Dear design office,

We supply schools and offices with drawing equipment and want a drawing compass of our own for pupils from about eleven upwards. The cheap ones we buy in lose their radius halfway round a circle. We expect to sell 200,000 a year and can pay 2.50 euros each, ex works.

It should draw circles from 2 mm to 200 mm across. A pupil should be able to set the radius to 0.2 mm with one finger, pushing with no more than 3 N. The radius must then stay put: a circle gone over three times should still close within 0.2 mm. Pupils lean on their tools, so the needle and the lead must each take 10 N along their length without slipping or folding. A needle that leans tears its hole open, so on circles from 100 to 140 mm the user must be able to stand both points upright on the paper.

It has to take the standard 2 mm compass lead, 25 mm long, and the pupil must be able to change or advance the lead without tools. Closed, it goes into the tray of our existing case, which is 175 mm long, 65 mm wide and 18 mm deep. It is twirled between finger and thumb, so please keep it to 35 g.

It will live in school bags, among damp hands and graphite dust, and nobody will ever service it. We would like the needle side and the lead side in two different strong colours, so that a teacher can point to one from the front of the class.

Kind regards,
Purchasing, school supplies

**Design reasoning**

**What the circles and the pupil ask of it**

The 200 mm circle puts the points 100 mm apart. A heavy case for the setting is 10 N along an upright point with the legs wide open. Its line then passes 39 mm from the pivot, a moment of 390 N mm on each leg. Damp hands call for plated or stainless metal, and nobody will adjust or oil anything.

**Holding a radius that one finger can set**

1. *A screw sets the radius, not a stiff head.* A friction head that held 390 N mm would need 390 / 115 = 3.4 N at the point to move it, already over the 3 N limit, and it would move in jerks. A screw separates holding from setting.

2. *The spindle has opposite threads and a wheel in the middle.* Each nut travels 13.4 mm. With 3 x 0.8 mm threads that takes 17 turns; a single thread would take 33, and the wheel would not stay midway. A turn changes the radius by at most 7.2 mm, so one of the wheel's 72 ribs is 0.1 mm.

3. *The nuts sit 29 mm below the pivot.* Lower nuts would set more finely, but at 50 mm the spindle would be 78 mm over its caps and miss the 65 mm tray. Here it is 57.6 mm.

4. *The wheel is 15 mm across.* It stands 4 mm out of the 7 mm thick legs, front and back, and fits the 18 mm tray.

5. *The nuts pinch the thread.* Play at the nuts appears about four times larger at each point. Each acetal nut is slit and tapped with its jaws spread by 0.16 mm, so they spring onto the thread. That removes backlash and gives the wheel a steady drag; what creep leaves of the pinch has to be worked out. The lead angle is 5.7 degrees (0.8 / (π x 2.57) = 0.099) and dry acetal on steel has a friction of about 0.2, so the legs cannot drive the wheel.

**A head without side play**

6. *There is no pivot pin.* A pin with 0.05 mm of play in a 5 mm thick head would let a point wander 0.05 / 5 x 115 = 1.2 mm sideways. Instead each leg has a half disc of 3.5 mm radius that lies in a socket of the other leg. A 45 degree bevel on its rim wedges the discs face to face and takes up wear. Two grooves across each disc's face, 0.6 mm wide and 0.3 mm deep, store grease; they run out at the rim, so the side core can draw them. This also saves a part.

7. *An open ring spring holds the head together and carries the handle.* It is 0.8 x 8.4 mm strip, with each half curled 10 degrees further than it sits. I estimate 15 N wide open and 37 N shut. Its ends press 1.25 mm above the pivot when shut, so they also open each leg with 37 x 1.25 = 46 N mm. Greased head friction is estimated at up to 35 N mm, so the spring still takes up the nuts' play in their bores.

8. *Lugs below the wheel* enter pockets in the opposite leg on circles under about 30 mm and help keep the points in line.

**Points that stand upright**

9. *Each leg has a knee.* A fixed foot is upright at one radius only. The knees bend 25 degrees; 19.3 degrees stands the points upright with the legs fully open, on a 156 mm circle.

10. *Friction holds the knee, and a wall backs it.* 10 N along the needle passes 6.4 mm from the knee, which makes 64 N mm. Two stainless disc springs under a shouldered screw give an estimated 88 N mm. Blackened ones are stiffer and would give 95 N mm, but they rust. The shoulder sets the spring travel, so nobody adjusts it. When the knee is straight, the shank's tail rests on the leg's inner wall and cannot fold outward.

**Weight, colour and cost**

11. *The legs are glass-filled polyamide.* They can be moulded in any colour, with channel, sockets and lugs in one shot. Zinc legs would weigh about five times as much.

12. *The shanks are zinc.* The foot leaves only 0.65 mm of wall round a 2 mm point and the knee needs an M2 thread. To serve the price, both shanks come from one casting and differ only in drilling and sawing.

13. *The lead is clamped along its length.* The lead's foot is slit for 28 mm, and a bolt beside the hole closes it with a thumb nut.

**How each piece is made**

- Legs: injection moulded with side cores and draft. They need two moulds, because both knee screws face the back.
- Nuts: moulded, then tapped right- or left-handed.
- Ring: blanked and pierced from hard strip, curled, plated. A 4.4 mm flat keeps the handle's hole out of the curls.
- Wheel, thumb nut: turned from ribbed brass rod, so no separate knurling, and plated.
- Handle: turned from ribbed aluminium rod and anodised.
- Spindle: cold headed; one pair of dies rolls both threads and the knurls.
- End caps: extruded from brass wire in one blow.
- Shanks: die cast, drilled, tapped, sawn, plated. The 0.5 mm slits are too fine to cast.
- Needle: cut off, tapered cold, pointed, hardened, ground.
- Knee screws and clamp bolt: headed, with rolled threads.
- Bought: 2 x 25 mm lead, 6 x 3.2 x 0.5 mm washers, 6 x 3.2 x 0.3 mm stainless disc springs.

**Order of assembly**

1. Rivet the handle into the ring.
2. Press the wheel over the needle-side thread, up to the spindle's collar.
3. Press the needle into its shank. Press the clamp bolt into the other, then add lead and thumb nut.
4. Put each shank into its leg and fit washer, two disc springs and knee screw from behind.
5. Push a nut into each leg, slit to the back.
6. Grease the head and fill its grooves, start both nuts together and turn the wheel until the discs seat.
7. With the legs wide open, spread the ring into its notches.
8. Press on the end caps, level the lead and draw a test circle.

**Check against the brief**

- Circles of 2 to 200 mm: met, 0.8 to 226 mm.
- Setting to 0.2 mm: to be tested. One rib is 0.1 mm at the coarsest radius, but the ring must also take up the nuts' play in their bores.
- Finger force of 3 N: to be tested; estimated at 1.3 to 2.7 N, depending on thread tolerances.
- Circle closing within 0.2 mm: to be tested.
- 10 N on needle and lead: to be tested. The needle bottoms in its hole; the knee's 88 against 64 N mm, also once its springs have settled, and the lead's grip need proof. The springs can spare only about 0.06 of their 0.22 mm travel, so its tolerances must be added up.
- Upright from 100 to 140 mm: met, from 81 to 156 mm.
- Standard lead, changed without tools: met; half a turn of the thumb nut frees it.
- Tray of 175 x 65 x 18 mm: met, under 156 x 57.6 x 15 mm.
- 35 g: not yet shown; 34.6 g before plating. The two zinc shanks weigh most, and I keep them for their thin feet and knee threads. The handle is aluminium instead: in brass it would weigh 0.46 cm³ x (8.5 - 2.7) = 2.7 g more and make 37.3 g. The 0.4 g left has to cover the plating, about 9 µm on average over some 47 cm²; a thicker coat must be saved on the shanks. The handle's softer rivet needs testing, also for corrosion against the nickelled ring.
- Two colours: met, needle side blue, lead side green.
- Damp hands, dust and no service: to be tested. All metal is plated, anodised or stainless, but the head has to live on its first grease.
- 200,000 a year: not shown. The processes suit it, but cavities and cycle times are still to be settled.
- 2.50 euros: not costed. The pinless head, shared casting, ribbed rod and rolled threads serve it.

**Weak spots still open**

- The head depends on its grease. If it runs dry, the 0.08 mm play of each nut in its bore can show as about 0.65 mm at the points on small circles. That breaks the 0.2 mm limit, so the discs' grooves keep about 3.7 mm³ of grease in store. Whether it lasts, and the ring still takes up that play after its 16,000 strokes in graphite dust, needs testing; if not, the nuts' play must shrink to 0.02 mm.
- Wide open, about 0.9 N sideways at the lead may start to tilt the discs, if friction gives no help. The lead's own drag is about 0.6 N and grows with pressure, so the ring must press harder wide open.
- The ring is highly stressed at its hole; I estimate 16,000 full strokes. The buyer must say if that is enough; if not, the strip must be wider there.
- Pulling the points apart with 15 N may put 90 MPa into the leg beside the nut. Damp PA6-GF30 breaks at about 110 MPa, before notch and weld lines, so the wall there must be thicker.
- A half-bent knee on a wide-open leg can slip back towards straight under a vertical push of 88 / 12.8 = 6.9 N. To take 10 N it needs stronger springs.

design.py (build123d, millimetres) builds the pieces and their assembly, and ends with product, the parts list, where each made piece names the folder of its shop programs. Its other words: bodies: what moves as one, the first standing still; joins: how the copies of a body hold; joints: a tree, each at 0 in the pose drawn; after: joints that move first; holds_by: the pair that keeps a setting, or hand, or load; stops: copies that meet at the end of a range; loops: pins that close a linkage; springs: their two ends; order: each copy with the way it comes from, and how far; show: about six seconds of the product at work; stands: false if it is held, hung or bolted down; comes_out: pulls right out; flexes: a piece that bends as the hinge; yearly: how many are made in a year; spec: the ratings, loads, sizes and flows of such a product; lead: screwed in along its way.

FILE: design.py
"""Spring bow drawing compass with centre wheel, for circles of 1 to 225 mm."""
from math import cos, pi, radians, sin, sqrt, tan

from build123d import *


# Legs and shanks hang from the pivot with x outward; the needle side is turned half round.
PIVOT_Z = 113
SPREAD, SHUT, OPEN = 9.5, -0.57, 28.8  # each leg from upright: as drawn, and at both stops

# Legs
LEG_L, LEG_T, HEAD_T, TIP_T, TIP_W, WALL, DRAFT = 79.7, 7, 5, 5.9, 1.1, 1.9, 0.6
INNER = 0.8  # the inner face
HORN = [(INNER, 1), (1.8, 2.5), (4.3, 5.6), (6.8, 5.3), (7.7, 4)]
BELLY, STEP, STEP_W, CHEEK_R = (11.6, -29.5), (6.3, -69.4), 1, 70
REBATE, BEVEL = 0.6, 0.4  # the stepped band along the outer edge
FULL_Z = (-3.3, -66)  # full thickness between these
NOTCH_R, NOTCH_LIP, RIDGE_W = 0.55, 0.3, 3.8  # both corners of the ring's end sit in the notch, under a lip
NOTCH_FLARE, HORN_ROOT, SHOULDER, SHOULDER_FALL = (2.6, 1.3), (5.9, 2.9), (12, -2.3), 2.6
# The ring wedges the bevel of each half disc into the other leg's socket, which clamps the discs face to face,
# lightly enough that it still swings the legs out against their nuts when shut; greased
DISC_R, DISC_T, DISC_BEVEL, DISC_SLOPE, SOCKET_PLAY = 3.5, 1.35, 0.6, 1, (0.15, 0.1)
GREASE_W, GREASE_DEPTH, GREASE_Z, GREASE_END = 0.6, 0.3, 1.6, 2  # two grooves across each disc's face store grease
CHANNEL_Z, CHANNEL_L, CHANNEL_W = -21.4, 33.6, 3.5
WINDOW_Z, WINDOW_L, WINDOW_W = -28.2, 14, 3.2
CAP_SEAT_D = 4.6  # ledges in the window's rim, square to the spindle when open
RECESS_Z, RECESS_L, RECESS_DEPTH = -28.6, 18, 1.3
LUG_AT, LUG_L, LUG_ROOT, LUG_TIP, LUG_LEAD = (-1.2, -41.2), 6.6, (2.2, 3.4), (1.8, 2.3), 0.3
POCKET, POCKET_DEPTH = (2.4, 3.9), 8  # takes the other leg's lug on small circles
CORING_AT, CORING = (5.5, -48.6), (5.4, 7)  # evens the walls from behind
SLOT_TOP, SLOT_PLAY = -54, 0.1

# Swivel nuts: slit from behind and tapped with the slit held open, so that two jaws spring onto the thread and brake the wheel
NUT_AT, NUT_D, NUT_L, NUT_CROWN, NUT_PLAY = (6.5, -28.8), 6, 7.4, 0.2, 0.08
NUT_SLIT, NUT_WEB, NUT_MOUTH = 1, 1, 2
NUT_PINCH = 0.16  # the free jaws stand so much closer than round; each has the thread's full radius and bears in its middle
JAW_RELIEF = (0.4, 0.08)  # off the barrel's rear end, across and along the slit, so that the spread jaws clear the leg's bore

# Screw threads: diameter and pitch
KNEE_THREAD, CLAMP_THREAD = (2, 0.4), (1.6, 0.35)

# Knees, with their screws from behind and the opening in the leg's inner face
KNEE_AT, KNEE_BEND, TAIL_INNER, TAIL_R, TAIL_STEP = (4.4, -60.5), 25, 2.6, 6.2, (-75, -79)
KNEE_HEAD, KNEE_SLOT, KNEE_THREAD_L = (5, 1.1), (0.6, 0.5), 3.5
KNEE_HOLE, KNEE_PLAY = 3.2, 0.1  # the screw's shoulder turns in it, and is tightened against the shank
KNEE_RECESS = (2.1, 0.6)  # clears the thread's run-out
WASHER_D, WASHER_BORE, WASHER_T, WASHER_Y = 6, 3.2, 0.5, 3.1  # ISO 7092 M3
SPRING_T, SPRING_H = 0.3, 0.34  # two stainless disc springs rim to rim, each 0.45 high when free: 110 N at 0.22 of travel

# Shanks, points and clamp
SHANK_T, SHANK_INNER, SHANK_OUTER, SHANK_DRAFT, SHANK_EDGE = 3.6, 1.7, 8.4, 2, 0.3
HEEL, INSTEP, FOOT_AT, FOOT_D, FOOT_CONE = (7.7, -98.2), (1.15, -96.4), (3.1, -107.2), 3.3, 13
POINT_D, POINT_OUT = 2, 7.8  # takes the standard 2 mm compass lead
NEEDLE_L, NEEDLE_TIP, NEEDLE_CONE_D, NEEDLE_PRESS = 16.4, 0.05, 1.7, 0.02  # a hollow punch presses it home by the shoulder round its cone
NEEDLE_HOLE, LEAD_HOLE = 8.5, 18  # the needle bottoms in its hole
LEAD_L, LEAD_BEVEL, SLIT_W, SLIT_TOP = 25, 48, 0.5, -79
SEAM_SAW_D, SEAM_FLOOR, SEAM_Z = 20, 3.8, -85  # the needle's shank is slit from its inner edge into the hole, so that the foot springs
BOLT_AT, BOLT_HOLE = (2.7, INSTEP[1]), 1.7  # beside the lead, so that the jaws close along it
BOLT_HEAD = (3.2, 0.9)  # behind the foot
THUMB_D, THUMB_T, THUMB_RIBS, HUB_D, HUB_L = 8.8, 2.4, 44, 3.4, 1

# Spindle: rolled thread 3 x 0.8, right-hand on the needle side, left-hand on the lead side; it runs dry in the nuts and locks itself
THREAD_D, PITCH, THREAD_DEPTH, THREAD_ROOT, THREAD_ANGLE, THREAD_FROM, WIRE_D = 3, 0.8, 0.43, 0.2, 60, 2.4, 2.5
SEAT_D, END_D, END_L, PRESS = 3.5, 2, 3, 0.09  # seat and ends are knurled
WHEEL_D, WHEEL_T, WHEEL_RIBS = 15, 2.4, 72
COLLAR_D, COUNTERSINK_D = 4, 4.4  # the collar stops the wheel in the middle and marks the left-hand side
CAP_X, CAP_D, CAP_L, CAP_HOLE_L, CAP_DIMPLE = 25.1, 4.2, 3.7, 3.1, (0.6, 0.15)

# Ring and handle
RING_TOP, RING_R, RING_T, RING_W, RING_SWEEP = 133.2, 9.4, 0.8, 8.4, 160
RING_FLAT = 4.4  # keeps the pierced hole out of the curls
RING_TANG, RING_HOLLOW, RING_CORNER = 1.15, 0.9, 0.4  # hollow ends straddle the notches' ridges
RING_HOLE = (2.75, 1.85)  # an ellipse along the strip, for a mild notch; the riveted stub swells into it and keys the handle
RING_FREE = 10  # degrees that each half is curled further than it sits, evenly along the curl
HANDLE_D, HANDLE_L, HANDLE_RIBS, CROWN_D, CROWN_L = 5.6, 20.8, 24, 2.4, 0.8
NECK_L, NECK_D, STUB_D, RIVET_D, RIVET_H = 4.2, (3.8, 5.2), 1.8, 3, 1.1
RIB_DEPTH, EDGE = 0.2, 0.2

JAW_T = (SHANK_T - SLIT_W) / 2
BOLT_L = SHANK_T + HUB_L + THUMB_T
KNEE_HEAD_Y = WASHER_Y + WASHER_T + 2 * SPRING_H
RIGHT = Pos(0, 0, PIVOT_Z) * Rot(0, -SPREAD, 0)
LEFT = Rot(0, 0, 180) * RIGHT
FOOT = Pos(FOOT_AT[0], 0, FOOT_AT[1]) * Rot(0, SPREAD, 0)  # the points stand upright as drawn
INNER_FACE = Plane.YZ.offset(INNER)
RING_END = Pos(RING_FLAT / 2, 0, -RING_R) * Rot(0, RING_SWEEP, 0) * Pos(0, 0, RING_R)
# the notch's centre lies above the pivot, so that the ring opens the legs
NOTCH_X, _, NOTCH_Z = (RIGHT.inverse() * Pos(0, 0, RING_TOP) * RING_END * Pos(RING_TANG - sqrt(NOTCH_R**2 - RING_T**2 / 4), 0, -RING_T / 2)).position


def on(side, at, y=0):
    """A point of a leg or shank, in the product."""
    return (side * Pos(at[0], y, at[1])).position


NUT_X, _, SPINDLE_Z = on(RIGHT, NUT_AT)


def turned(*profile):
    """Revolves (radius, z) points about z."""
    with BuildPart() as part:
        with BuildSketch(Plane.XZ):
            Polygon(*profile, align=None)
        revolve(axis=Axis.Z)
    return part.part


def ribs(d, count):
    """The outline of a straight-ribbed rod."""
    r, half = d / 2, 2 * RIB_DEPTH / d
    return [(q * cos(2 * pi * k / count + a), q * sin(2 * pi * k / count + a))
            for k in range(count) for q, a in ((r, -half), (r - RIB_DEPTH, 0), (r, half))]


def ribbed(d, count, *profile):
    """A profile turned from ribbed rod."""
    with BuildPart() as part:
        with BuildSketch():
            Polygon(*ribs(d, count), align=None)
        extrude(amount=2 * HANDLE_L, both=True)
        add(turned(*profile), mode=Mode.INTERSECT)
    return part.part


def half_disc(root, rim=0, side=0):
    """A bevelled half disc on a straight root, lying on y = 0; with play at rim and side, its socket."""
    r, t = DISC_R + rim, DISC_T + side
    bevel = DISC_BEVEL + rim + side / DISC_SLOPE
    with BuildPart() as disc:
        with BuildSketch(Plane.XZ):
            with BuildLine():
                ThreePointArc((0, r), (-r, 0), (0, -r))
                Polyline((0, -r), (root, -r), (root, r), (0, r))
            make_face()
        extrude(amount=t, dir=(0, 1, 0))
        outer = disc.faces().sort_by(Axis.Y)[-1]
        chamfer(outer.edges().sort_by(Axis.X)[:3], bevel, bevel * DISC_SLOPE, reference=outer)
    return disc.part


def outer_edge(inset):
    return [(x - inset, z) for x, z in (HORN[-1], BELLY, STEP)]


def leg_body():
    tip, cheek = (INNER + TIP_W, -LEG_L), outer_edge(STEP_W)[-1]
    with BuildPart() as leg:
        with BuildSketch(Plane.XZ):
            with BuildLine():
                Polyline(tip, (INNER, -LEG_L), *HORN[:3], outer_edge(STEP_W)[0])
                ThreePointArc(*outer_edge(STEP_W))
                RadiusArc(cheek, tip, CHEEK_R)
            make_face()
        extrude(amount=LEG_T / 2, both=True)
        chamfer(leg.edges().filter_by(GeomType.CIRCLE), BEVEL)
        # band along the outer edge
        with BuildSketch(Plane.XZ):
            with BuildLine():
                Polyline(STEP, (INNER, STEP[1]), *HORN)
                ThreePointArc(*outer_edge(0))
            make_face()
        extrude(amount=LEG_T / 2 - REBATE, both=True)
        # thinner at head and tip, drafted outward
        with BuildSketch(INNER_FACE):
            half = [(TIP_T / 2, -LEG_L - 1), (LEG_T / 2, FULL_Z[1]), (LEG_T / 2, FULL_Z[0]), (HEAD_T / 2, 0), (HEAD_T / 2, LEG_T)]
            Polygon(*half, *[(-y, z) for y, z in half[::-1]], align=None)
        extrude(amount=BELLY[0], taper=DRAFT, mode=Mode.INTERSECT)
        # notch for the ring: a ridge in the middle, deeper and wider toward both faces
        for y, flare in ((-LEG_T / 2, 1), (-RIDGE_W / 2, 0), (RIDGE_W / 2, 0), (LEG_T / 2, 1)):
            x, r = NOTCH_X - flare * NOTCH_FLARE[0], NOTCH_R + flare * NOTCH_FLARE[1]
            upper, lower, lip = (x, NOTCH_Z + r), (x, NOTCH_Z - r), (x + NOTCH_LIP, NOTCH_Z + r + 0.02)
            with BuildSketch(Plane.XZ.offset(y)):
                with BuildLine():
                    ThreePointArc(upper, (x - r, NOTCH_Z), lower)
                    Polyline(lower, (SHOULDER[0], SHOULDER[1] - flare * SHOULDER_FALL), (SHOULDER[0], LEG_T), HORN_ROOT, lip, upper)
                make_face()
        loft(ruled=True, mode=Mode.SUBTRACT)
        add(half_disc(DISC_R))
        # lug, with a lead-in
        for out, size in ((0, LUG_ROOT), (LUG_L - 2 * LUG_LEAD, LUG_TIP), (LUG_L, [v - 2 * LUG_LEAD for v in LUG_TIP])):
            with BuildSketch(INNER_FACE.offset(-out)), Locations(LUG_AT):
                RectangleRounded(*size, 0.3)
        loft(ruled=True)
    return leg.part


def inner_hollows():
    """What is sunk into a leg's inner face."""
    with BuildPart() as hollows:
        # channel, with an even wall behind it
        with BuildSketch(INNER_FACE), Locations((0, CHANNEL_Z)):
            SlotOverall(CHANNEL_L, CHANNEL_W, rotation=90)
        extrude(amount=BELLY[0], taper=DRAFT)
        with BuildSketch(Plane.XZ):
            with BuildLine():
                floor = ThreePointArc(*outer_edge(WALL))
                Polyline(floor @ 1, (0, STEP[1]), (0, HORN[-1][1]), floor @ 0)
            make_face()
        extrude(amount=LEG_T, both=True, mode=Mode.INTERSECT)
        # recess for the wheel
        with BuildSketch(Plane.XZ), Locations((INNER, RECESS_Z)):
            RectangleRounded(2 * RECESS_DEPTH, RECESS_L, 1)
        extrude(amount=LEG_T, both=True)
        # socket, which clears the other disc's root when the legs stand open
        add(Rot(0, 2 * OPEN + 2, 0) * Rot(0, 0, 180) * half_disc(DISC_R, *SOCKET_PLAY))
        # grease grooves, open at the disc's rim so that the core draws out
        with Locations((GREASE_END, 0, GREASE_Z), (GREASE_END, 0, -GREASE_Z)):
            Box(DISC_R + GREASE_END, 2 * GREASE_DEPTH, GREASE_W, align=(Align.MAX, Align.CENTER, Align.CENTER))
        # pocket beside the lug
        with BuildSketch(INNER_FACE), Locations((-LUG_AT[0], LUG_AT[1] - 0.1)):
            RectangleRounded(*POCKET, 0.3)
        extrude(amount=POCKET_DEPTH, taper=DRAFT)
    return hollows.part


def rear_hollows(back):
    """What is cored from behind; back is 1 or -1, the way along y."""
    with BuildPart() as hollows:
        with BuildSketch(Plane.XZ), Locations(NUT_AT):
            Circle(NUT_D / 2)
        extrude(amount=LEG_T, both=True)
        with BuildSketch(Plane.XZ), Locations(KNEE_AT):
            Circle(KNEE_HOLE / 2)
        extrude(amount=-back * LEG_T)
        # the washer's seat runs out through the outer edge
        with BuildSketch(Plane.XZ.offset(-back * WASHER_Y)), Locations(KNEE_AT):
            r = WASHER_D / 2 + KNEE_PLAY
            Circle(r)
            Rectangle(r + STEP_W, 2 * r, align=(Align.MIN, Align.CENTER))
        extrude(amount=-back * (LEG_T - WASHER_Y))
        with BuildSketch(Plane.XZ.offset(back * (LEG_T / 2 - WALL))), Locations(CORING_AT):
            RectangleRounded(*CORING, 1)
        extrude(amount=-back * (1.5 * LEG_T - WALL), taper=-1)
    return hollows.part


def hollowed_leg(back):
    with BuildPart() as slot:
        with BuildSketch(INNER_FACE), Locations((-back * SLOT_PLAY / 2, SLOT_TOP)):
            Rectangle(SHANK_T + SLOT_PLAY, LEG_L, align=(Align.CENTER, Align.MAX))
        extrude(amount=BELLY[0], taper=-DRAFT)
        # the inner wall stops the shank's tail when straight, its slanted end when bent
        with BuildSketch(Plane.XZ):
            corner = KNEE_AT[1] + (KNEE_AT[0] - TAIL_INNER) * tan(radians(KNEE_BEND / 2))
            land = INNER + 0.5
            end = corner - (TAIL_INNER - land) / tan(radians(KNEE_BEND))
            Polygon((0, 0), (0, end - 0.1), (land, end), (TAIL_INNER, corner), (TAIL_INNER, 0), align=None)
        extrude(amount=LEG_T, both=True, mode=Mode.SUBTRACT)
    with BuildPart() as part:
        add(leg_body())
        for hollow in (inner_hollows(), slot.part, rear_hollows(back)):
            add(hollow, mode=Mode.SUBTRACT)
        # window for the spindle
        with BuildSketch(Plane.YZ.offset(NUT_AT[0])), Locations((0, WINDOW_Z)):
            SlotOverall(WINDOW_L, WINDOW_W, rotation=90)
        extrude(amount=BELLY[0], taper=-DRAFT, mode=Mode.SUBTRACT)
        # seat for the end cap
        nut = (Rot(0, -OPEN, 0) * Pos(NUT_AT[0], 0, NUT_AT[1])).position
        with Locations(Rot(0, OPEN, 0) * Pos(CAP_X, 0, nut.Z) * Rot(0, 90, 0)):
            Cylinder(CAP_SEAT_D / 2, CAP_L, align=(Align.CENTER, Align.CENTER, Align.MIN), mode=Mode.SUBTRACT)
    return part.part


def make_blue_leg():
    return hollowed_leg(-1)


def make_green_leg():
    return hollowed_leg(1)


def swivel_nut(bore):
    """A barrel along y; the spindle runs through it along z."""
    r, h = (NUT_D - NUT_PLAY) / 2, NUT_L / 2
    with BuildPart() as nut:
        for y, relief in ((NUT_CROWN - h, (0, 0)), (h - NUT_CROWN, JAW_RELIEF)):
            with BuildSketch(Plane.XZ.offset(-y)):
                Ellipse(*[r - less / 2 for less in relief])
        loft()
        with BuildSketch():
            with BuildLine():
                TangentArc((0, -h), (r, NUT_CROWN - h), tangent=(1, 0))
                Polyline((r, NUT_CROWN - h), (0, NUT_CROWN - h), (0, -h))
            make_face()
        revolve(axis=Axis.Y)
        # hole with a lead-in at each mouth, each half closed in with its jaw
        core = (THREAD_D - PITCH) / 2
        mouth = [(bore / 2, NUT_MOUTH + bore / 2 - core), (core + 1, NUT_MOUTH + 1), (0, NUT_MOUTH + 1)]
        hole = turned(*mouth, *[(x, -z) for x, z in mouth[::-1]])
        add(Pos(NUT_PINCH / 2, 0, 0) * hole & Pos(-NUT_PINCH / 2, 0, 0) * hole, mode=Mode.SUBTRACT)
        with Locations((0, NUT_WEB - h, 0)):
            Box(NUT_SLIT, NUT_L, NUT_L, align=(Align.CENTER, Align.MIN, Align.CENTER), mode=Mode.SUBTRACT)
    return nut.part


def make_blue_nut():
    """Right-hand thread."""
    return swivel_nut(THREAD_D)


def make_green_nut():
    """Left-hand thread."""
    return swivel_nut(THREAD_D)


def spindle_end(z):
    """The profile of a cap's seat, from its shoulder at z."""
    r = (END_D + PRESS) / 2
    return [(WIRE_D / 2, z), (r, z), (r, z + END_L - EDGE), (r - EDGE, z + END_L), (0, z + END_L)]


def spindle_blank():
    """The profile before the threads are rolled."""
    seat, h = (SEAT_D + PRESS) / 2, WHEEL_T / 2
    collar = [(r, h + r - COUNTERSINK_D / 2) for r in (seat, COLLAR_D / 2)]
    return [*[(r, -z) for r, z in spindle_end(CAP_X)[::-1]], (WIRE_D / 2, -h), (seat - EDGE, -h), (seat, EDGE - h),
            *collar, (COLLAR_D / 2, h), (WIRE_D / 2, h), *spindle_end(CAP_X)]


def make_spindle():
    r, root, rise = THREAD_D / 2, THREAD_D / 2 - THREAD_DEPTH, THREAD_DEPTH + 0.03
    narrow = THREAD_ROOT / 2
    wide = narrow + rise * tan(radians(THREAD_ANGLE / 2))
    with BuildPart() as groove:
        with BuildLine():
            Helix(PITCH, PITCH, root)
        with BuildSketch(Plane.XZ):
            Polygon((root, -narrow), (root + rise, -wide), (root + rise, wide), (root, narrow), align=None)
        sweep(is_frenet=True)
    with BuildPart() as thread:
        add(turned((0, -THREAD_FROM), (WIRE_D / 2, -THREAD_FROM), (r, -THREAD_FROM - EDGE), (r, EDGE - CAP_X), (WIRE_D / 2, -CAP_X), (0, -CAP_X)))
        add([Pos(0, 0, -k * PITCH) * groove.part for k in range(round(THREAD_FROM / PITCH), round(CAP_X / PITCH) + 3)], mode=Mode.SUBTRACT)
    with BuildPart() as spindle:
        add(turned(*spindle_blank()))
        with Locations(*[(0, 0, way * (CAP_X + THREAD_FROM) / 2) for way in (-1, 1)]):
            Cylinder(r, CAP_X - THREAD_FROM, mode=Mode.SUBTRACT)
        add([thread.part, thread.part.mirror(Plane.XY)])
    return spindle.part


def make_thumbwheel():
    r, bore, sunk, h = WHEEL_D / 2, SEAT_D / 2, COUNTERSINK_D / 2, WHEEL_T / 2
    rim = [(r + EDGE / 2, h - 2 * EDGE), (r - 1.5 * EDGE, h)]
    return ribbed(WHEEL_D, WHEEL_RIBS, *rim, (sunk, h), (bore, h + bore - sunk), (bore, -h), *[(x, -z) for x, z in rim[::-1]])


def end_cap_profile():
    r, (dimple, deep) = CAP_D / 2, CAP_DIMPLE
    return [(0, CAP_HOLE_L), (END_D / 2, CAP_HOLE_L), (END_D / 2, 0), (r, 0), (r, CAP_L - EDGE),
            (r - EDGE, CAP_L), (dimple / 2, CAP_L), (0, CAP_L - deep)]


def make_end_cap():
    return turned(*end_cap_profile())


def shank_casting():
    toes = [(FOOT * Pos(way * (FOOT_D / 2 + 0.2), 0, 0)).position for way in (1, -1)]
    with BuildPart() as shank:
        with BuildSketch(Plane.XZ):
            with BuildLine():
                tail = RadiusArc(*[(x, KNEE_AT[1] + sqrt(TAIL_R**2 - (x - KNEE_AT[0]) ** 2)) for x in (TAIL_INNER, SHANK_OUTER)], TAIL_R)
                Polyline(tail @ 1, (SHANK_OUTER, KNEE_AT[1] - 2), HEEL, *[(p.X, p.Z) for p in toes],
                         INSTEP, (SHANK_INNER, TAIL_STEP[1]), (TAIL_INNER, TAIL_STEP[0]), tail @ 0)
            make_face()
        extrude(amount=SHANK_T / 2, both=True, taper=SHANK_DRAFT)
        levels = shank.edges().group_by(Axis.Y)
        chamfer(levels[0] + levels[-1], SHANK_EDGE)
        # the foot runs out round
        with BuildSketch(Plane.XZ.moved(FOOT)):
            Polygon((FOOT_D / 2, 0), (FOOT_D / 2, -1), (8, -1), (8, 12), (FOOT_D / 2 + 12 * tan(radians(FOOT_CONE)), 12), align=None)
        revolve(axis=Axis.Z.located(FOOT), mode=Mode.SUBTRACT)
    return shank.part


def drilled_shank(back, depth):
    r = POINT_D / 2
    with BuildPart() as shank:
        add(shank_casting())
        with Locations(Pos(KNEE_AT[0], back * SHANK_T / 2, KNEE_AT[1]) * Rot(-back * 90, 0, 0)):
            CounterBoreHole(KNEE_THREAD[0] / 2, KNEE_RECESS[0] / 2, KNEE_RECESS[1])
        add(FOOT * turned((0, 0), (r, 0), (r, depth), (0, depth + r / tan(radians(59)))), mode=Mode.SUBTRACT)
    return shank.part


def make_needle_shank():
    with BuildPart() as shank:
        add(drilled_shank(-1, NEEDLE_HOLE))
        with BuildSketch(Plane.XZ):
            x = SEAM_FLOOR - SEAM_SAW_D / 2
            SlotCenterPoint((x, FOOT_AT[1]), (x, SEAM_Z), SEAM_SAW_D)
        extrude(amount=SLIT_W / 2, both=True, mode=Mode.SUBTRACT)
    return shank.part


def make_lead_shank():
    with BuildPart() as shank:
        add(drilled_shank(1, LEAD_HOLE))
        with BuildSketch(Plane.XZ), Locations(BOLT_AT):
            Circle(BOLT_HOLE / 2)
        extrude(amount=SHANK_T, both=True, mode=Mode.SUBTRACT)
        with Locations((0, 0, SLIT_TOP)):
            Box(2 * SHANK_OUTER, SLIT_W, LEG_L, align=(Align.CENTER, Align.CENTER, Align.MAX), mode=Mode.SUBTRACT)
    return shank.part


def thread_span(thread, head, neck_d, neck_l, length):
    """Where a screw's thread begins and ends along z."""
    return -length, -neck_l - 1.25 * thread[1]

def screw_profile(thread, head, neck_d, neck_l, length, rolled=True):
    """A headed screw with a neck; its head stands on z = 0."""
    r, h, blank = head[0] / 2, head[1], (thread[0] - 0.65 * thread[1]) / 2
    tip, (_, end) = thread[0] / 2 if rolled else blank, thread_span(thread, head, neck_d, neck_l, length)
    return [(0, -length), (tip - EDGE, -length), (tip, EDGE - length), (tip, end), (blank, end + 0.1),
            (blank, -neck_l), (neck_d / 2, -neck_l), (neck_d / 2, 0), (r, 0), (r, h - 1.5 * EDGE), (r - 1.5 * EDGE, h), (0, h)]


KNEE_PIN_L = KNEE_HEAD_Y - SHANK_T / 2
KNEE_SCREW = (KNEE_THREAD, KNEE_HEAD, KNEE_HOLE - KNEE_PLAY, KNEE_PIN_L, KNEE_PIN_L + KNEE_THREAD_L)
CLAMP_BOLT = (CLAMP_THREAD, BOLT_HEAD, BOLT_HOLE + PRESS, JAW_T, BOLT_L)  # the knurled neck keys it in the rear jaw


def make_knee_screw():
    with BuildPart() as screw:
        add(turned(*screw_profile(*KNEE_SCREW)))
        with Locations((0, 0, KNEE_HEAD[1])):
            Box(2 * KNEE_HEAD[0], KNEE_SLOT[0], 2 * KNEE_SLOT[1], mode=Mode.SUBTRACT)
    return screw.part


def make_clamp_bolt():
    return turned(*screw_profile(*CLAMP_BOLT))

def make_thumb_nut():
    r, bore, top = THUMB_D / 2, CLAMP_THREAD[0] / 2, HUB_L + THUMB_T
    return ribbed(THUMB_D, THUMB_RIBS, (bore, 0), (HUB_D / 2, 0), (HUB_D / 2, HUB_L), (r - 1.5 * EDGE, HUB_L),
                  (r + EDGE / 2, HUB_L + 2 * EDGE), (r + EDGE / 2, top - 2 * EDGE), (r - 1.5 * EDGE, top), (bore, top))


def make_knee_washer():
    bore, rim = WASHER_BORE / 2, WASHER_D / 2
    return turned((bore, 0), (rim, 0), (rim, WASHER_T), (bore, WASHER_T))


def make_disc_spring():
    bore, rim = WASHER_BORE / 2, WASHER_D / 2
    return turned((bore, SPRING_H - SPRING_T), (rim, 0), (rim, SPRING_T), (bore, SPRING_H))


def needle_profile():
    r = (POINT_D + NEEDLE_PRESS) / 2
    return [(NEEDLE_TIP / 2, 0), (NEEDLE_CONE_D / 2, POINT_OUT), (r, POINT_OUT), (r, NEEDLE_L - 2 * EDGE), (r - EDGE, NEEDLE_L)]


def make_needle():
    return turned((0, 0), *needle_profile(), (0, NEEDLE_L))


def make_lead():
    with BuildPart() as lead:
        Cylinder(POINT_D / 2, LEAD_L, align=(Align.CENTER, Align.CENTER, Align.MIN))
        split(bisect_by=Plane(Pos(0.05 - POINT_D / 2, 0, 0) * Rot(0, -LEAD_BEVEL, 0)))
    return lead.part


def ring_end():
    """Half of the ring's hollow end, from where the curl runs out straight."""
    tip = RING_TANG + RING_HOLLOW
    return [(RING_TANG, RIDGE_W / 2), (tip, HEAD_T / 2), (tip, RING_W / 2)]


def make_ring_spring():
    centre = (RING_FLAT / 2, -RING_R)
    with BuildPart() as ring:
        with BuildSketch(Plane.XZ):
            with BuildLine():
                outer = CenterArc(centre, RING_R, 90, -RING_SWEEP)
                inner = CenterArc(centre, RING_R - RING_T, 90, -RING_SWEEP)
                Line(outer @ 1, inner @ 1)
                Polyline(outer @ 0, (0, 0), (0, -RING_T), inner @ 0)
            make_face()
        extrude(amount=RING_W / 2, both=True)
        with BuildSketch(Plane(RING_END)) as tang:
            Polygon((0, 0), (RING_TANG, 0), *ring_end(), (0, RING_W / 2), align=None)
            fillet(tang.vertices().group_by(Axis.X)[-1], RING_CORNER)
            mirror(about=Plane.XZ)
        extrude(amount=-RING_T)
        mirror(about=Plane.YZ)
        with BuildSketch():
            Ellipse(RING_HOLE[0] / 2, RING_HOLE[1] / 2)
        extrude(amount=-RING_T, mode=Mode.SUBTRACT)
    return ring.part


def handle(*stub):
    """Grip and neck, on the profile of a plain or a riveted stub."""
    r = HANDLE_D / 2
    slope = CROWN_L / (r - CROWN_D / 2)
    return ribbed(HANDLE_D, HANDLE_RIBS, *stub, (NECK_D[0] / 2, 0), (NECK_D[1] / 2, NECK_L), (r + EDGE, NECK_L),
                  (r + EDGE, HANDLE_L - CROWN_L - EDGE * slope), (CROWN_D / 2, HANDLE_L), (0, HANDLE_L))


def make_handle():
    r, under = RIVET_D / 2, -RING_T - RIVET_H
    with BuildPart() as riveted:
        add(handle((0, under), (r - EDGE, under), (r, under + EDGE), (r, -RING_T), (STUB_D / 2, -RING_T), (STUB_D / 2, 0)))
        with BuildSketch():
            Ellipse(RING_HOLE[0] / 2, RING_HOLE[1] / 2)
        extrude(amount=-RING_T)
    return riveted.part


if __name__ == "__main__":
    cap, screw, washer, spring = make_end_cap(), make_knee_screw(), make_knee_washer(), make_disc_spring()
    axis = Pos(0, 0, SPINDLE_Z) * Rot(0, 90, 0)
    point = FOOT * Pos(0, 0, -POINT_OUT)
    backward, forward = Rot(-90, 0, 0), Rot(90, 0, 0)
    knees = [Pos(on(side, KNEE_AT)) for side in (LEFT, RIGHT)]
    assembly = Compound(children=[
        Pos(0, 0, RING_TOP) * make_ring_spring(),  # Ring spring-1
        Pos(0, 0, RING_TOP) * make_handle(),  # Handle-1
        LEFT * make_blue_leg(),  # Blue leg-1
        RIGHT * make_green_leg(),  # Green leg-1
        axis * Pos(0, 0, -NUT_X) * make_blue_nut(),  # Blue nut-1
        axis * Pos(0, 0, NUT_X) * make_green_nut(),  # Green nut-1
        axis * make_spindle(),  # Spindle-1
        axis * make_thumbwheel(),  # Thumbwheel-1
        *[axis * Rot(turn, 0, 0) * Pos(0, 0, CAP_X) * cap for turn in (180, 0)],  # End cap
        LEFT * make_needle_shank(),  # Needle shank-1
        RIGHT * make_lead_shank(),  # Lead shank-1
        *[knee * Pos(0, WASHER_Y, 0) * backward * washer for knee in knees],  # Knee washer
        *[knee * Pos(0, KNEE_HEAD_Y - SPRING_H, 0) * way * spring for knee in knees for way in (forward, backward)],  # Disc spring
        *[knee * Pos(0, KNEE_HEAD_Y, 0) * backward * screw for knee in knees],  # Knee screw
        LEFT * point * make_needle(),  # Needle-1
        RIGHT * point * make_lead(),  # Lead-1
        Pos(on(RIGHT, BOLT_AT, SHANK_T / 2)) * backward * make_clamp_bolt(),  # Clamp bolt-1
        Pos(on(RIGHT, BOLT_AT, -SHANK_T / 2)) * forward * make_thumb_nut(),  # Thumb nut-1
    ])


def made(folder, material, finish, **more):
    return {"folder": folder, "material": material, "finish": finish, **more}


def threads(size, male, ends):
    return [{"male": male, "d": size[0], "pitch": size[1], "from": ends[0], "to": ends[1]}]


def screw_thread(screw):
    return threads(screw[0], True, [[0, 0, z] for z in thread_span(*screw)])


def knee_tap(back):
    return threads(KNEE_THREAD, False, [[KNEE_AT[0], back * y, KNEE_AT[1]] for y in (-SHANK_T / 2, SHANK_T / 2 - KNEE_RECESS[1])])


def wheel_at(angle):
    """The wheel's turn in degrees that sets each leg at that angle."""
    return (NUT_AT[0] * cos(radians(angle)) - NUT_AT[1] * sin(radians(angle)) - NUT_X) / PITCH * 360


def put(name, way, travel):
    return {"put": [name], "from": way, "travel": travel}


X, Y, Z, MINUS_X, MINUS_Y, MINUS_Z = [1, 0, 0], [0, 1, 0], [0, 0, 1], [-1, 0, 0], [0, -1, 0], [0, 0, -1]
PIVOT, MIDDLE, SWING = [0, 0, PIVOT_Z], [0, 0, SPINDLE_Z], [SHUT - SPREAD, OPEN - SPREAD]
BLUE, GREEN = "#00a0de plastic", "#afc904 plastic"
SPINDLE_THREADS = [thread for way in (-1, 1) for thread in threads((THREAD_D, PITCH), True, [[0, 0, way * z] for z in (THREAD_FROM, CAP_X)])]
NUT_THREAD = threads((THREAD_D, PITCH), False, [[0, 0, way * NUT_D / 2] for way in (-1, 1)])

product = {
    "name": "Spring bow compass",
    "yearly": 200000,
    "pieces": {
        "Ring spring": made("ring_spring", "spring steel", "nickel", flexible=True),
        "Handle": made("handle", "aluminium 6061", "aluminium", set=True),
        "Blue leg": made("blue_leg", "PA6-GF30", BLUE),
        "Green leg": made("green_leg", "PA6-GF30", GREEN),
        "Blue nut": made("blue_nut", "acetal (POM)", BLUE, threads=NUT_THREAD),
        "Green nut": made("green_nut", "acetal (POM)", GREEN, threads=NUT_THREAD),
        "Spindle": made("spindle", "cold-heading steel C10C", "nickel", threads=SPINDLE_THREADS),
        "Thumbwheel": made("thumbwheel", "brass C360", "nickel"),
        "End cap": made("end_cap", "brass C260", "nickel"),
        "Needle shank": made("needle_shank", "zinc", "nickel", threads=knee_tap(-1)),
        "Lead shank": made("lead_shank", "zinc", "nickel", threads=knee_tap(1)),
        "Knee washer": {"bought": "plain washer ISO 7092 3.2 x 6 x 0.5", "material": "mild steel S235", "finish": "zinc steel", "grams": 0.08},
        "Disc spring": {"bought": "disc spring 6 x 3.2 x 0.3", "material": "stainless steel 301", "finish": "stainless steel", "grams": 0.05},
        "Knee screw": made("knee_screw", "cold-heading steel C10C", "nickel", threads=screw_thread(KNEE_SCREW)),
        "Needle": made("needle", "stainless steel 420", "stainless steel"),
        "Lead": {"bought": "compass lead 2 x 25 HB", "finish": "dark grey", "material": "graphite", "grams": 0.15},
        "Clamp bolt": made("clamp_bolt", "stainless steel 304", "stainless steel", threads=screw_thread(CLAMP_BOLT)),
        "Thumb nut": made("thumb_nut", "brass C360", "nickel", threads=threads(CLAMP_THREAD, False, [[0, 0, 0], [0, 0, HUB_L + THUMB_T]])),
    },
    "bodies": {
        "needle leg": ["Blue leg-1", "Knee washer-1", "Disc spring-1", "Disc spring-2"],
        "head": ["Ring spring-1", "Handle-1"],
        "lead leg": ["Green leg-1", "Knee washer-2", "Disc spring-3", "Disc spring-4"],
        "blue nut": ["Blue nut-1"],
        "green nut": ["Green nut-1"],
        "spindle": ["Spindle-1", "Thumbwheel-1", "End cap-1", "End cap-2"],
        "needle shank": ["Needle shank-1", "Needle-1", "Knee screw-1"],
        "lead shank": ["Lead shank-1", "Knee screw-2", "Clamp bolt-1"],
        "thumb nut": ["Thumb nut-1"],
        "lead": ["Lead-1"],
    },
    "joins": [["Handle-1", "Ring spring-1", "stake"], ["Thumbwheel-1", "Spindle-1", "press"],
              ["End cap-1", "Spindle-1", "press"], ["End cap-2", "Spindle-1", "press"],
              ["Needle-1", "Needle shank-1", "press"], ["Clamp bolt-1", "Lead shank-1", "press"]],
    "joints": [
        # no pin and no setting of its own: the ring's ends rock in the notches and keep the handle midway between the legs
        {"name": "ring", "type": "hinge", "on": "needle leg", "moves": "head", "at": PIVOT, "axis": MINUS_Y, "range": SWING, "flexes": "Ring spring-1"},
        {"name": "open", "type": "hinge", "on": "needle leg", "moves": "lead leg", "at": PIVOT, "axis": MINUS_Y, "range": [2 * a for a in SWING]},
        {"name": "swivel", "type": "hinge", "on": "needle leg", "moves": "blue nut", "at": on(LEFT, NUT_AT), "axis": MINUS_Y, "range": SWING},
        {"name": "wheel", "type": "screw", "on": "blue nut", "moves": "spindle", "at": MIDDLE, "axis": X, "pitch": PITCH,
         "range": [wheel_at(SHUT), wheel_at(OPEN)], "holds_by": ["Blue nut-1", "Spindle-1"]},
        # the same turn as the wheel's, counted in the left-hand nut
        {"name": "feed", "type": "screw", "on": "spindle", "moves": "green nut", "at": MIDDLE, "axis": X, "pitch": -PITCH,
         "range": [-wheel_at(OPEN), -wheel_at(SHUT)]},
        # the knees bend at any opening, as far as the points leave each other room
        {"name": "needle knee", "type": "hinge", "on": "needle leg", "moves": "needle shank", "at": on(LEFT, KNEE_AT), "axis": MINUS_Y,
         "range": [0, KNEE_BEND], "after": {"wheel": wheel_at(OPEN)}, "holds_by": ["Needle shank-1", "Blue leg-1"]},
        {"name": "lead knee", "type": "hinge", "on": "lead leg", "moves": "lead shank", "at": on(RIGHT, KNEE_AT), "axis": Y,
         "range": [0, KNEE_BEND], "after": {"wheel": wheel_at(OPEN)}, "holds_by": ["Lead shank-1", "Green leg-1"]},
        {"name": "clamp", "type": "screw", "on": "lead shank", "moves": "thumb nut", "at": on(RIGHT, BOLT_AT), "axis": MINUS_Y,
         "pitch": CLAMP_THREAD[1], "range": [0, 360 * (HUB_L + THUMB_T) / CLAMP_THREAD[1] + 180], "comes_out": True},
        {"name": "lead", "type": "slide", "on": "lead shank", "moves": "lead", "at": on(RIGHT, FOOT_AT), "axis": MINUS_Z, "range": [0, LEAD_HOLE],
         "after": {"clamp": 180}, "comes_out": True, "holds_by": ["Lead-1", "Lead shank-1"]},
    ],
    # the green nut has a journal in each cheek of its leg
    "loops": [{"between": ["green nut", "lead leg"], "at": on(RIGHT, NUT_AT, way * (LEG_T + CHANNEL_W) / 4), "axis": Y} for way in (-1, 1)],
    # the other cap stops the blue leg alike
    "stops": [{"joint": "wheel", "at": wheel_at(OPEN), "between": ["End cap-2", "Green leg-1"]},
              {"joint": "wheel", "at": wheel_at(SHUT), "between": ["Blue leg-1", "Green leg-1"]},
              *[{"joint": "needle knee", "at": at, "between": ["Needle shank-1", "Blue leg-1"]} for at in (0, KNEE_BEND)],
              *[{"joint": "lead knee", "at": at, "between": ["Lead shank-1", "Green leg-1"]} for at in (0, KNEE_BEND)]],
    "springs": [{"copy": "Ring spring-1", "from": ["needle leg", on(LEFT, (NOTCH_X, NOTCH_Z))], "to": ["lead leg", on(RIGHT, (NOTCH_X, NOTCH_Z))]}],
    "order": [
        {"put": ["Spindle-1"]},
        put("Thumbwheel-1", MINUS_X, 35),
        {"group": "needle side", "steps": [
            {"put": ["Needle shank-1"]}, put("Needle-1", MINUS_Z, 12), put("Blue leg-1", X, 20),
            put("Knee washer-1", Y, 5), put("Disc spring-1", Y, 5), put("Disc spring-2", Y, 5), put("Knee screw-1", Y, 10), put("Blue nut-1", Y, 10)]},
        put("@needle side", MINUS_X, 32),
        {"group": "lead side", "steps": [
            {"put": ["Lead shank-1"]}, put("Clamp bolt-1", Y, 10), put("Lead-1", MINUS_Z, 20), put("Thumb nut-1", MINUS_Y, 8),
            put("Green leg-1", MINUS_X, 20), put("Knee washer-2", Y, 5), put("Disc spring-3", Y, 5), put("Disc spring-4", Y, 5),
            put("Knee screw-2", Y, 10), put("Green nut-1", Y, 10)]},
        # both nuts are started together, and turning the wheel draws both sides in
        put("@lead side", X, 32),
        {"group": "bow", "steps": [{"put": ["Ring spring-1"]}, put("Handle-1", Z, 6)]},
        # the ring is spread over the ridges while the legs stand wide open
        put("@bow", Y, 12),
        put("End cap-1", MINUS_X, 6),
        put("End cap-2", X, 6),
    ],
    "show": [
        {"move": {"wheel": wheel_at(OPEN), "ring": SWING[1]}, "seconds": 2},
        {"move": {"needle knee": SWING[1], "lead knee": SWING[1]}, "seconds": 0.7},
        {"move": {"needle knee": 0, "lead knee": 0}, "seconds": 0.6},
        {"move": {"wheel": wheel_at(SHUT), "ring": SWING[0]}, "seconds": 2.4},
        {"move": {"wheel": 0, "ring": 0}, "seconds": 1},
    ],
    "stands": False,
    "spec": {"size": [None, None, 154], "grams": 34.6,
             "work": [{"drive": "wheel", "by": "finger", "out": "open", "travel": 2 * (OPEN - SHUT)}],
             "loads": [{"on": "Needle-1", "newtons": 10, "way": Z}, {"on": "Lead-1", "newtons": 10, "way": Z},
                       {"joint": "wheel", "newton_metres": 0.075}]},
}
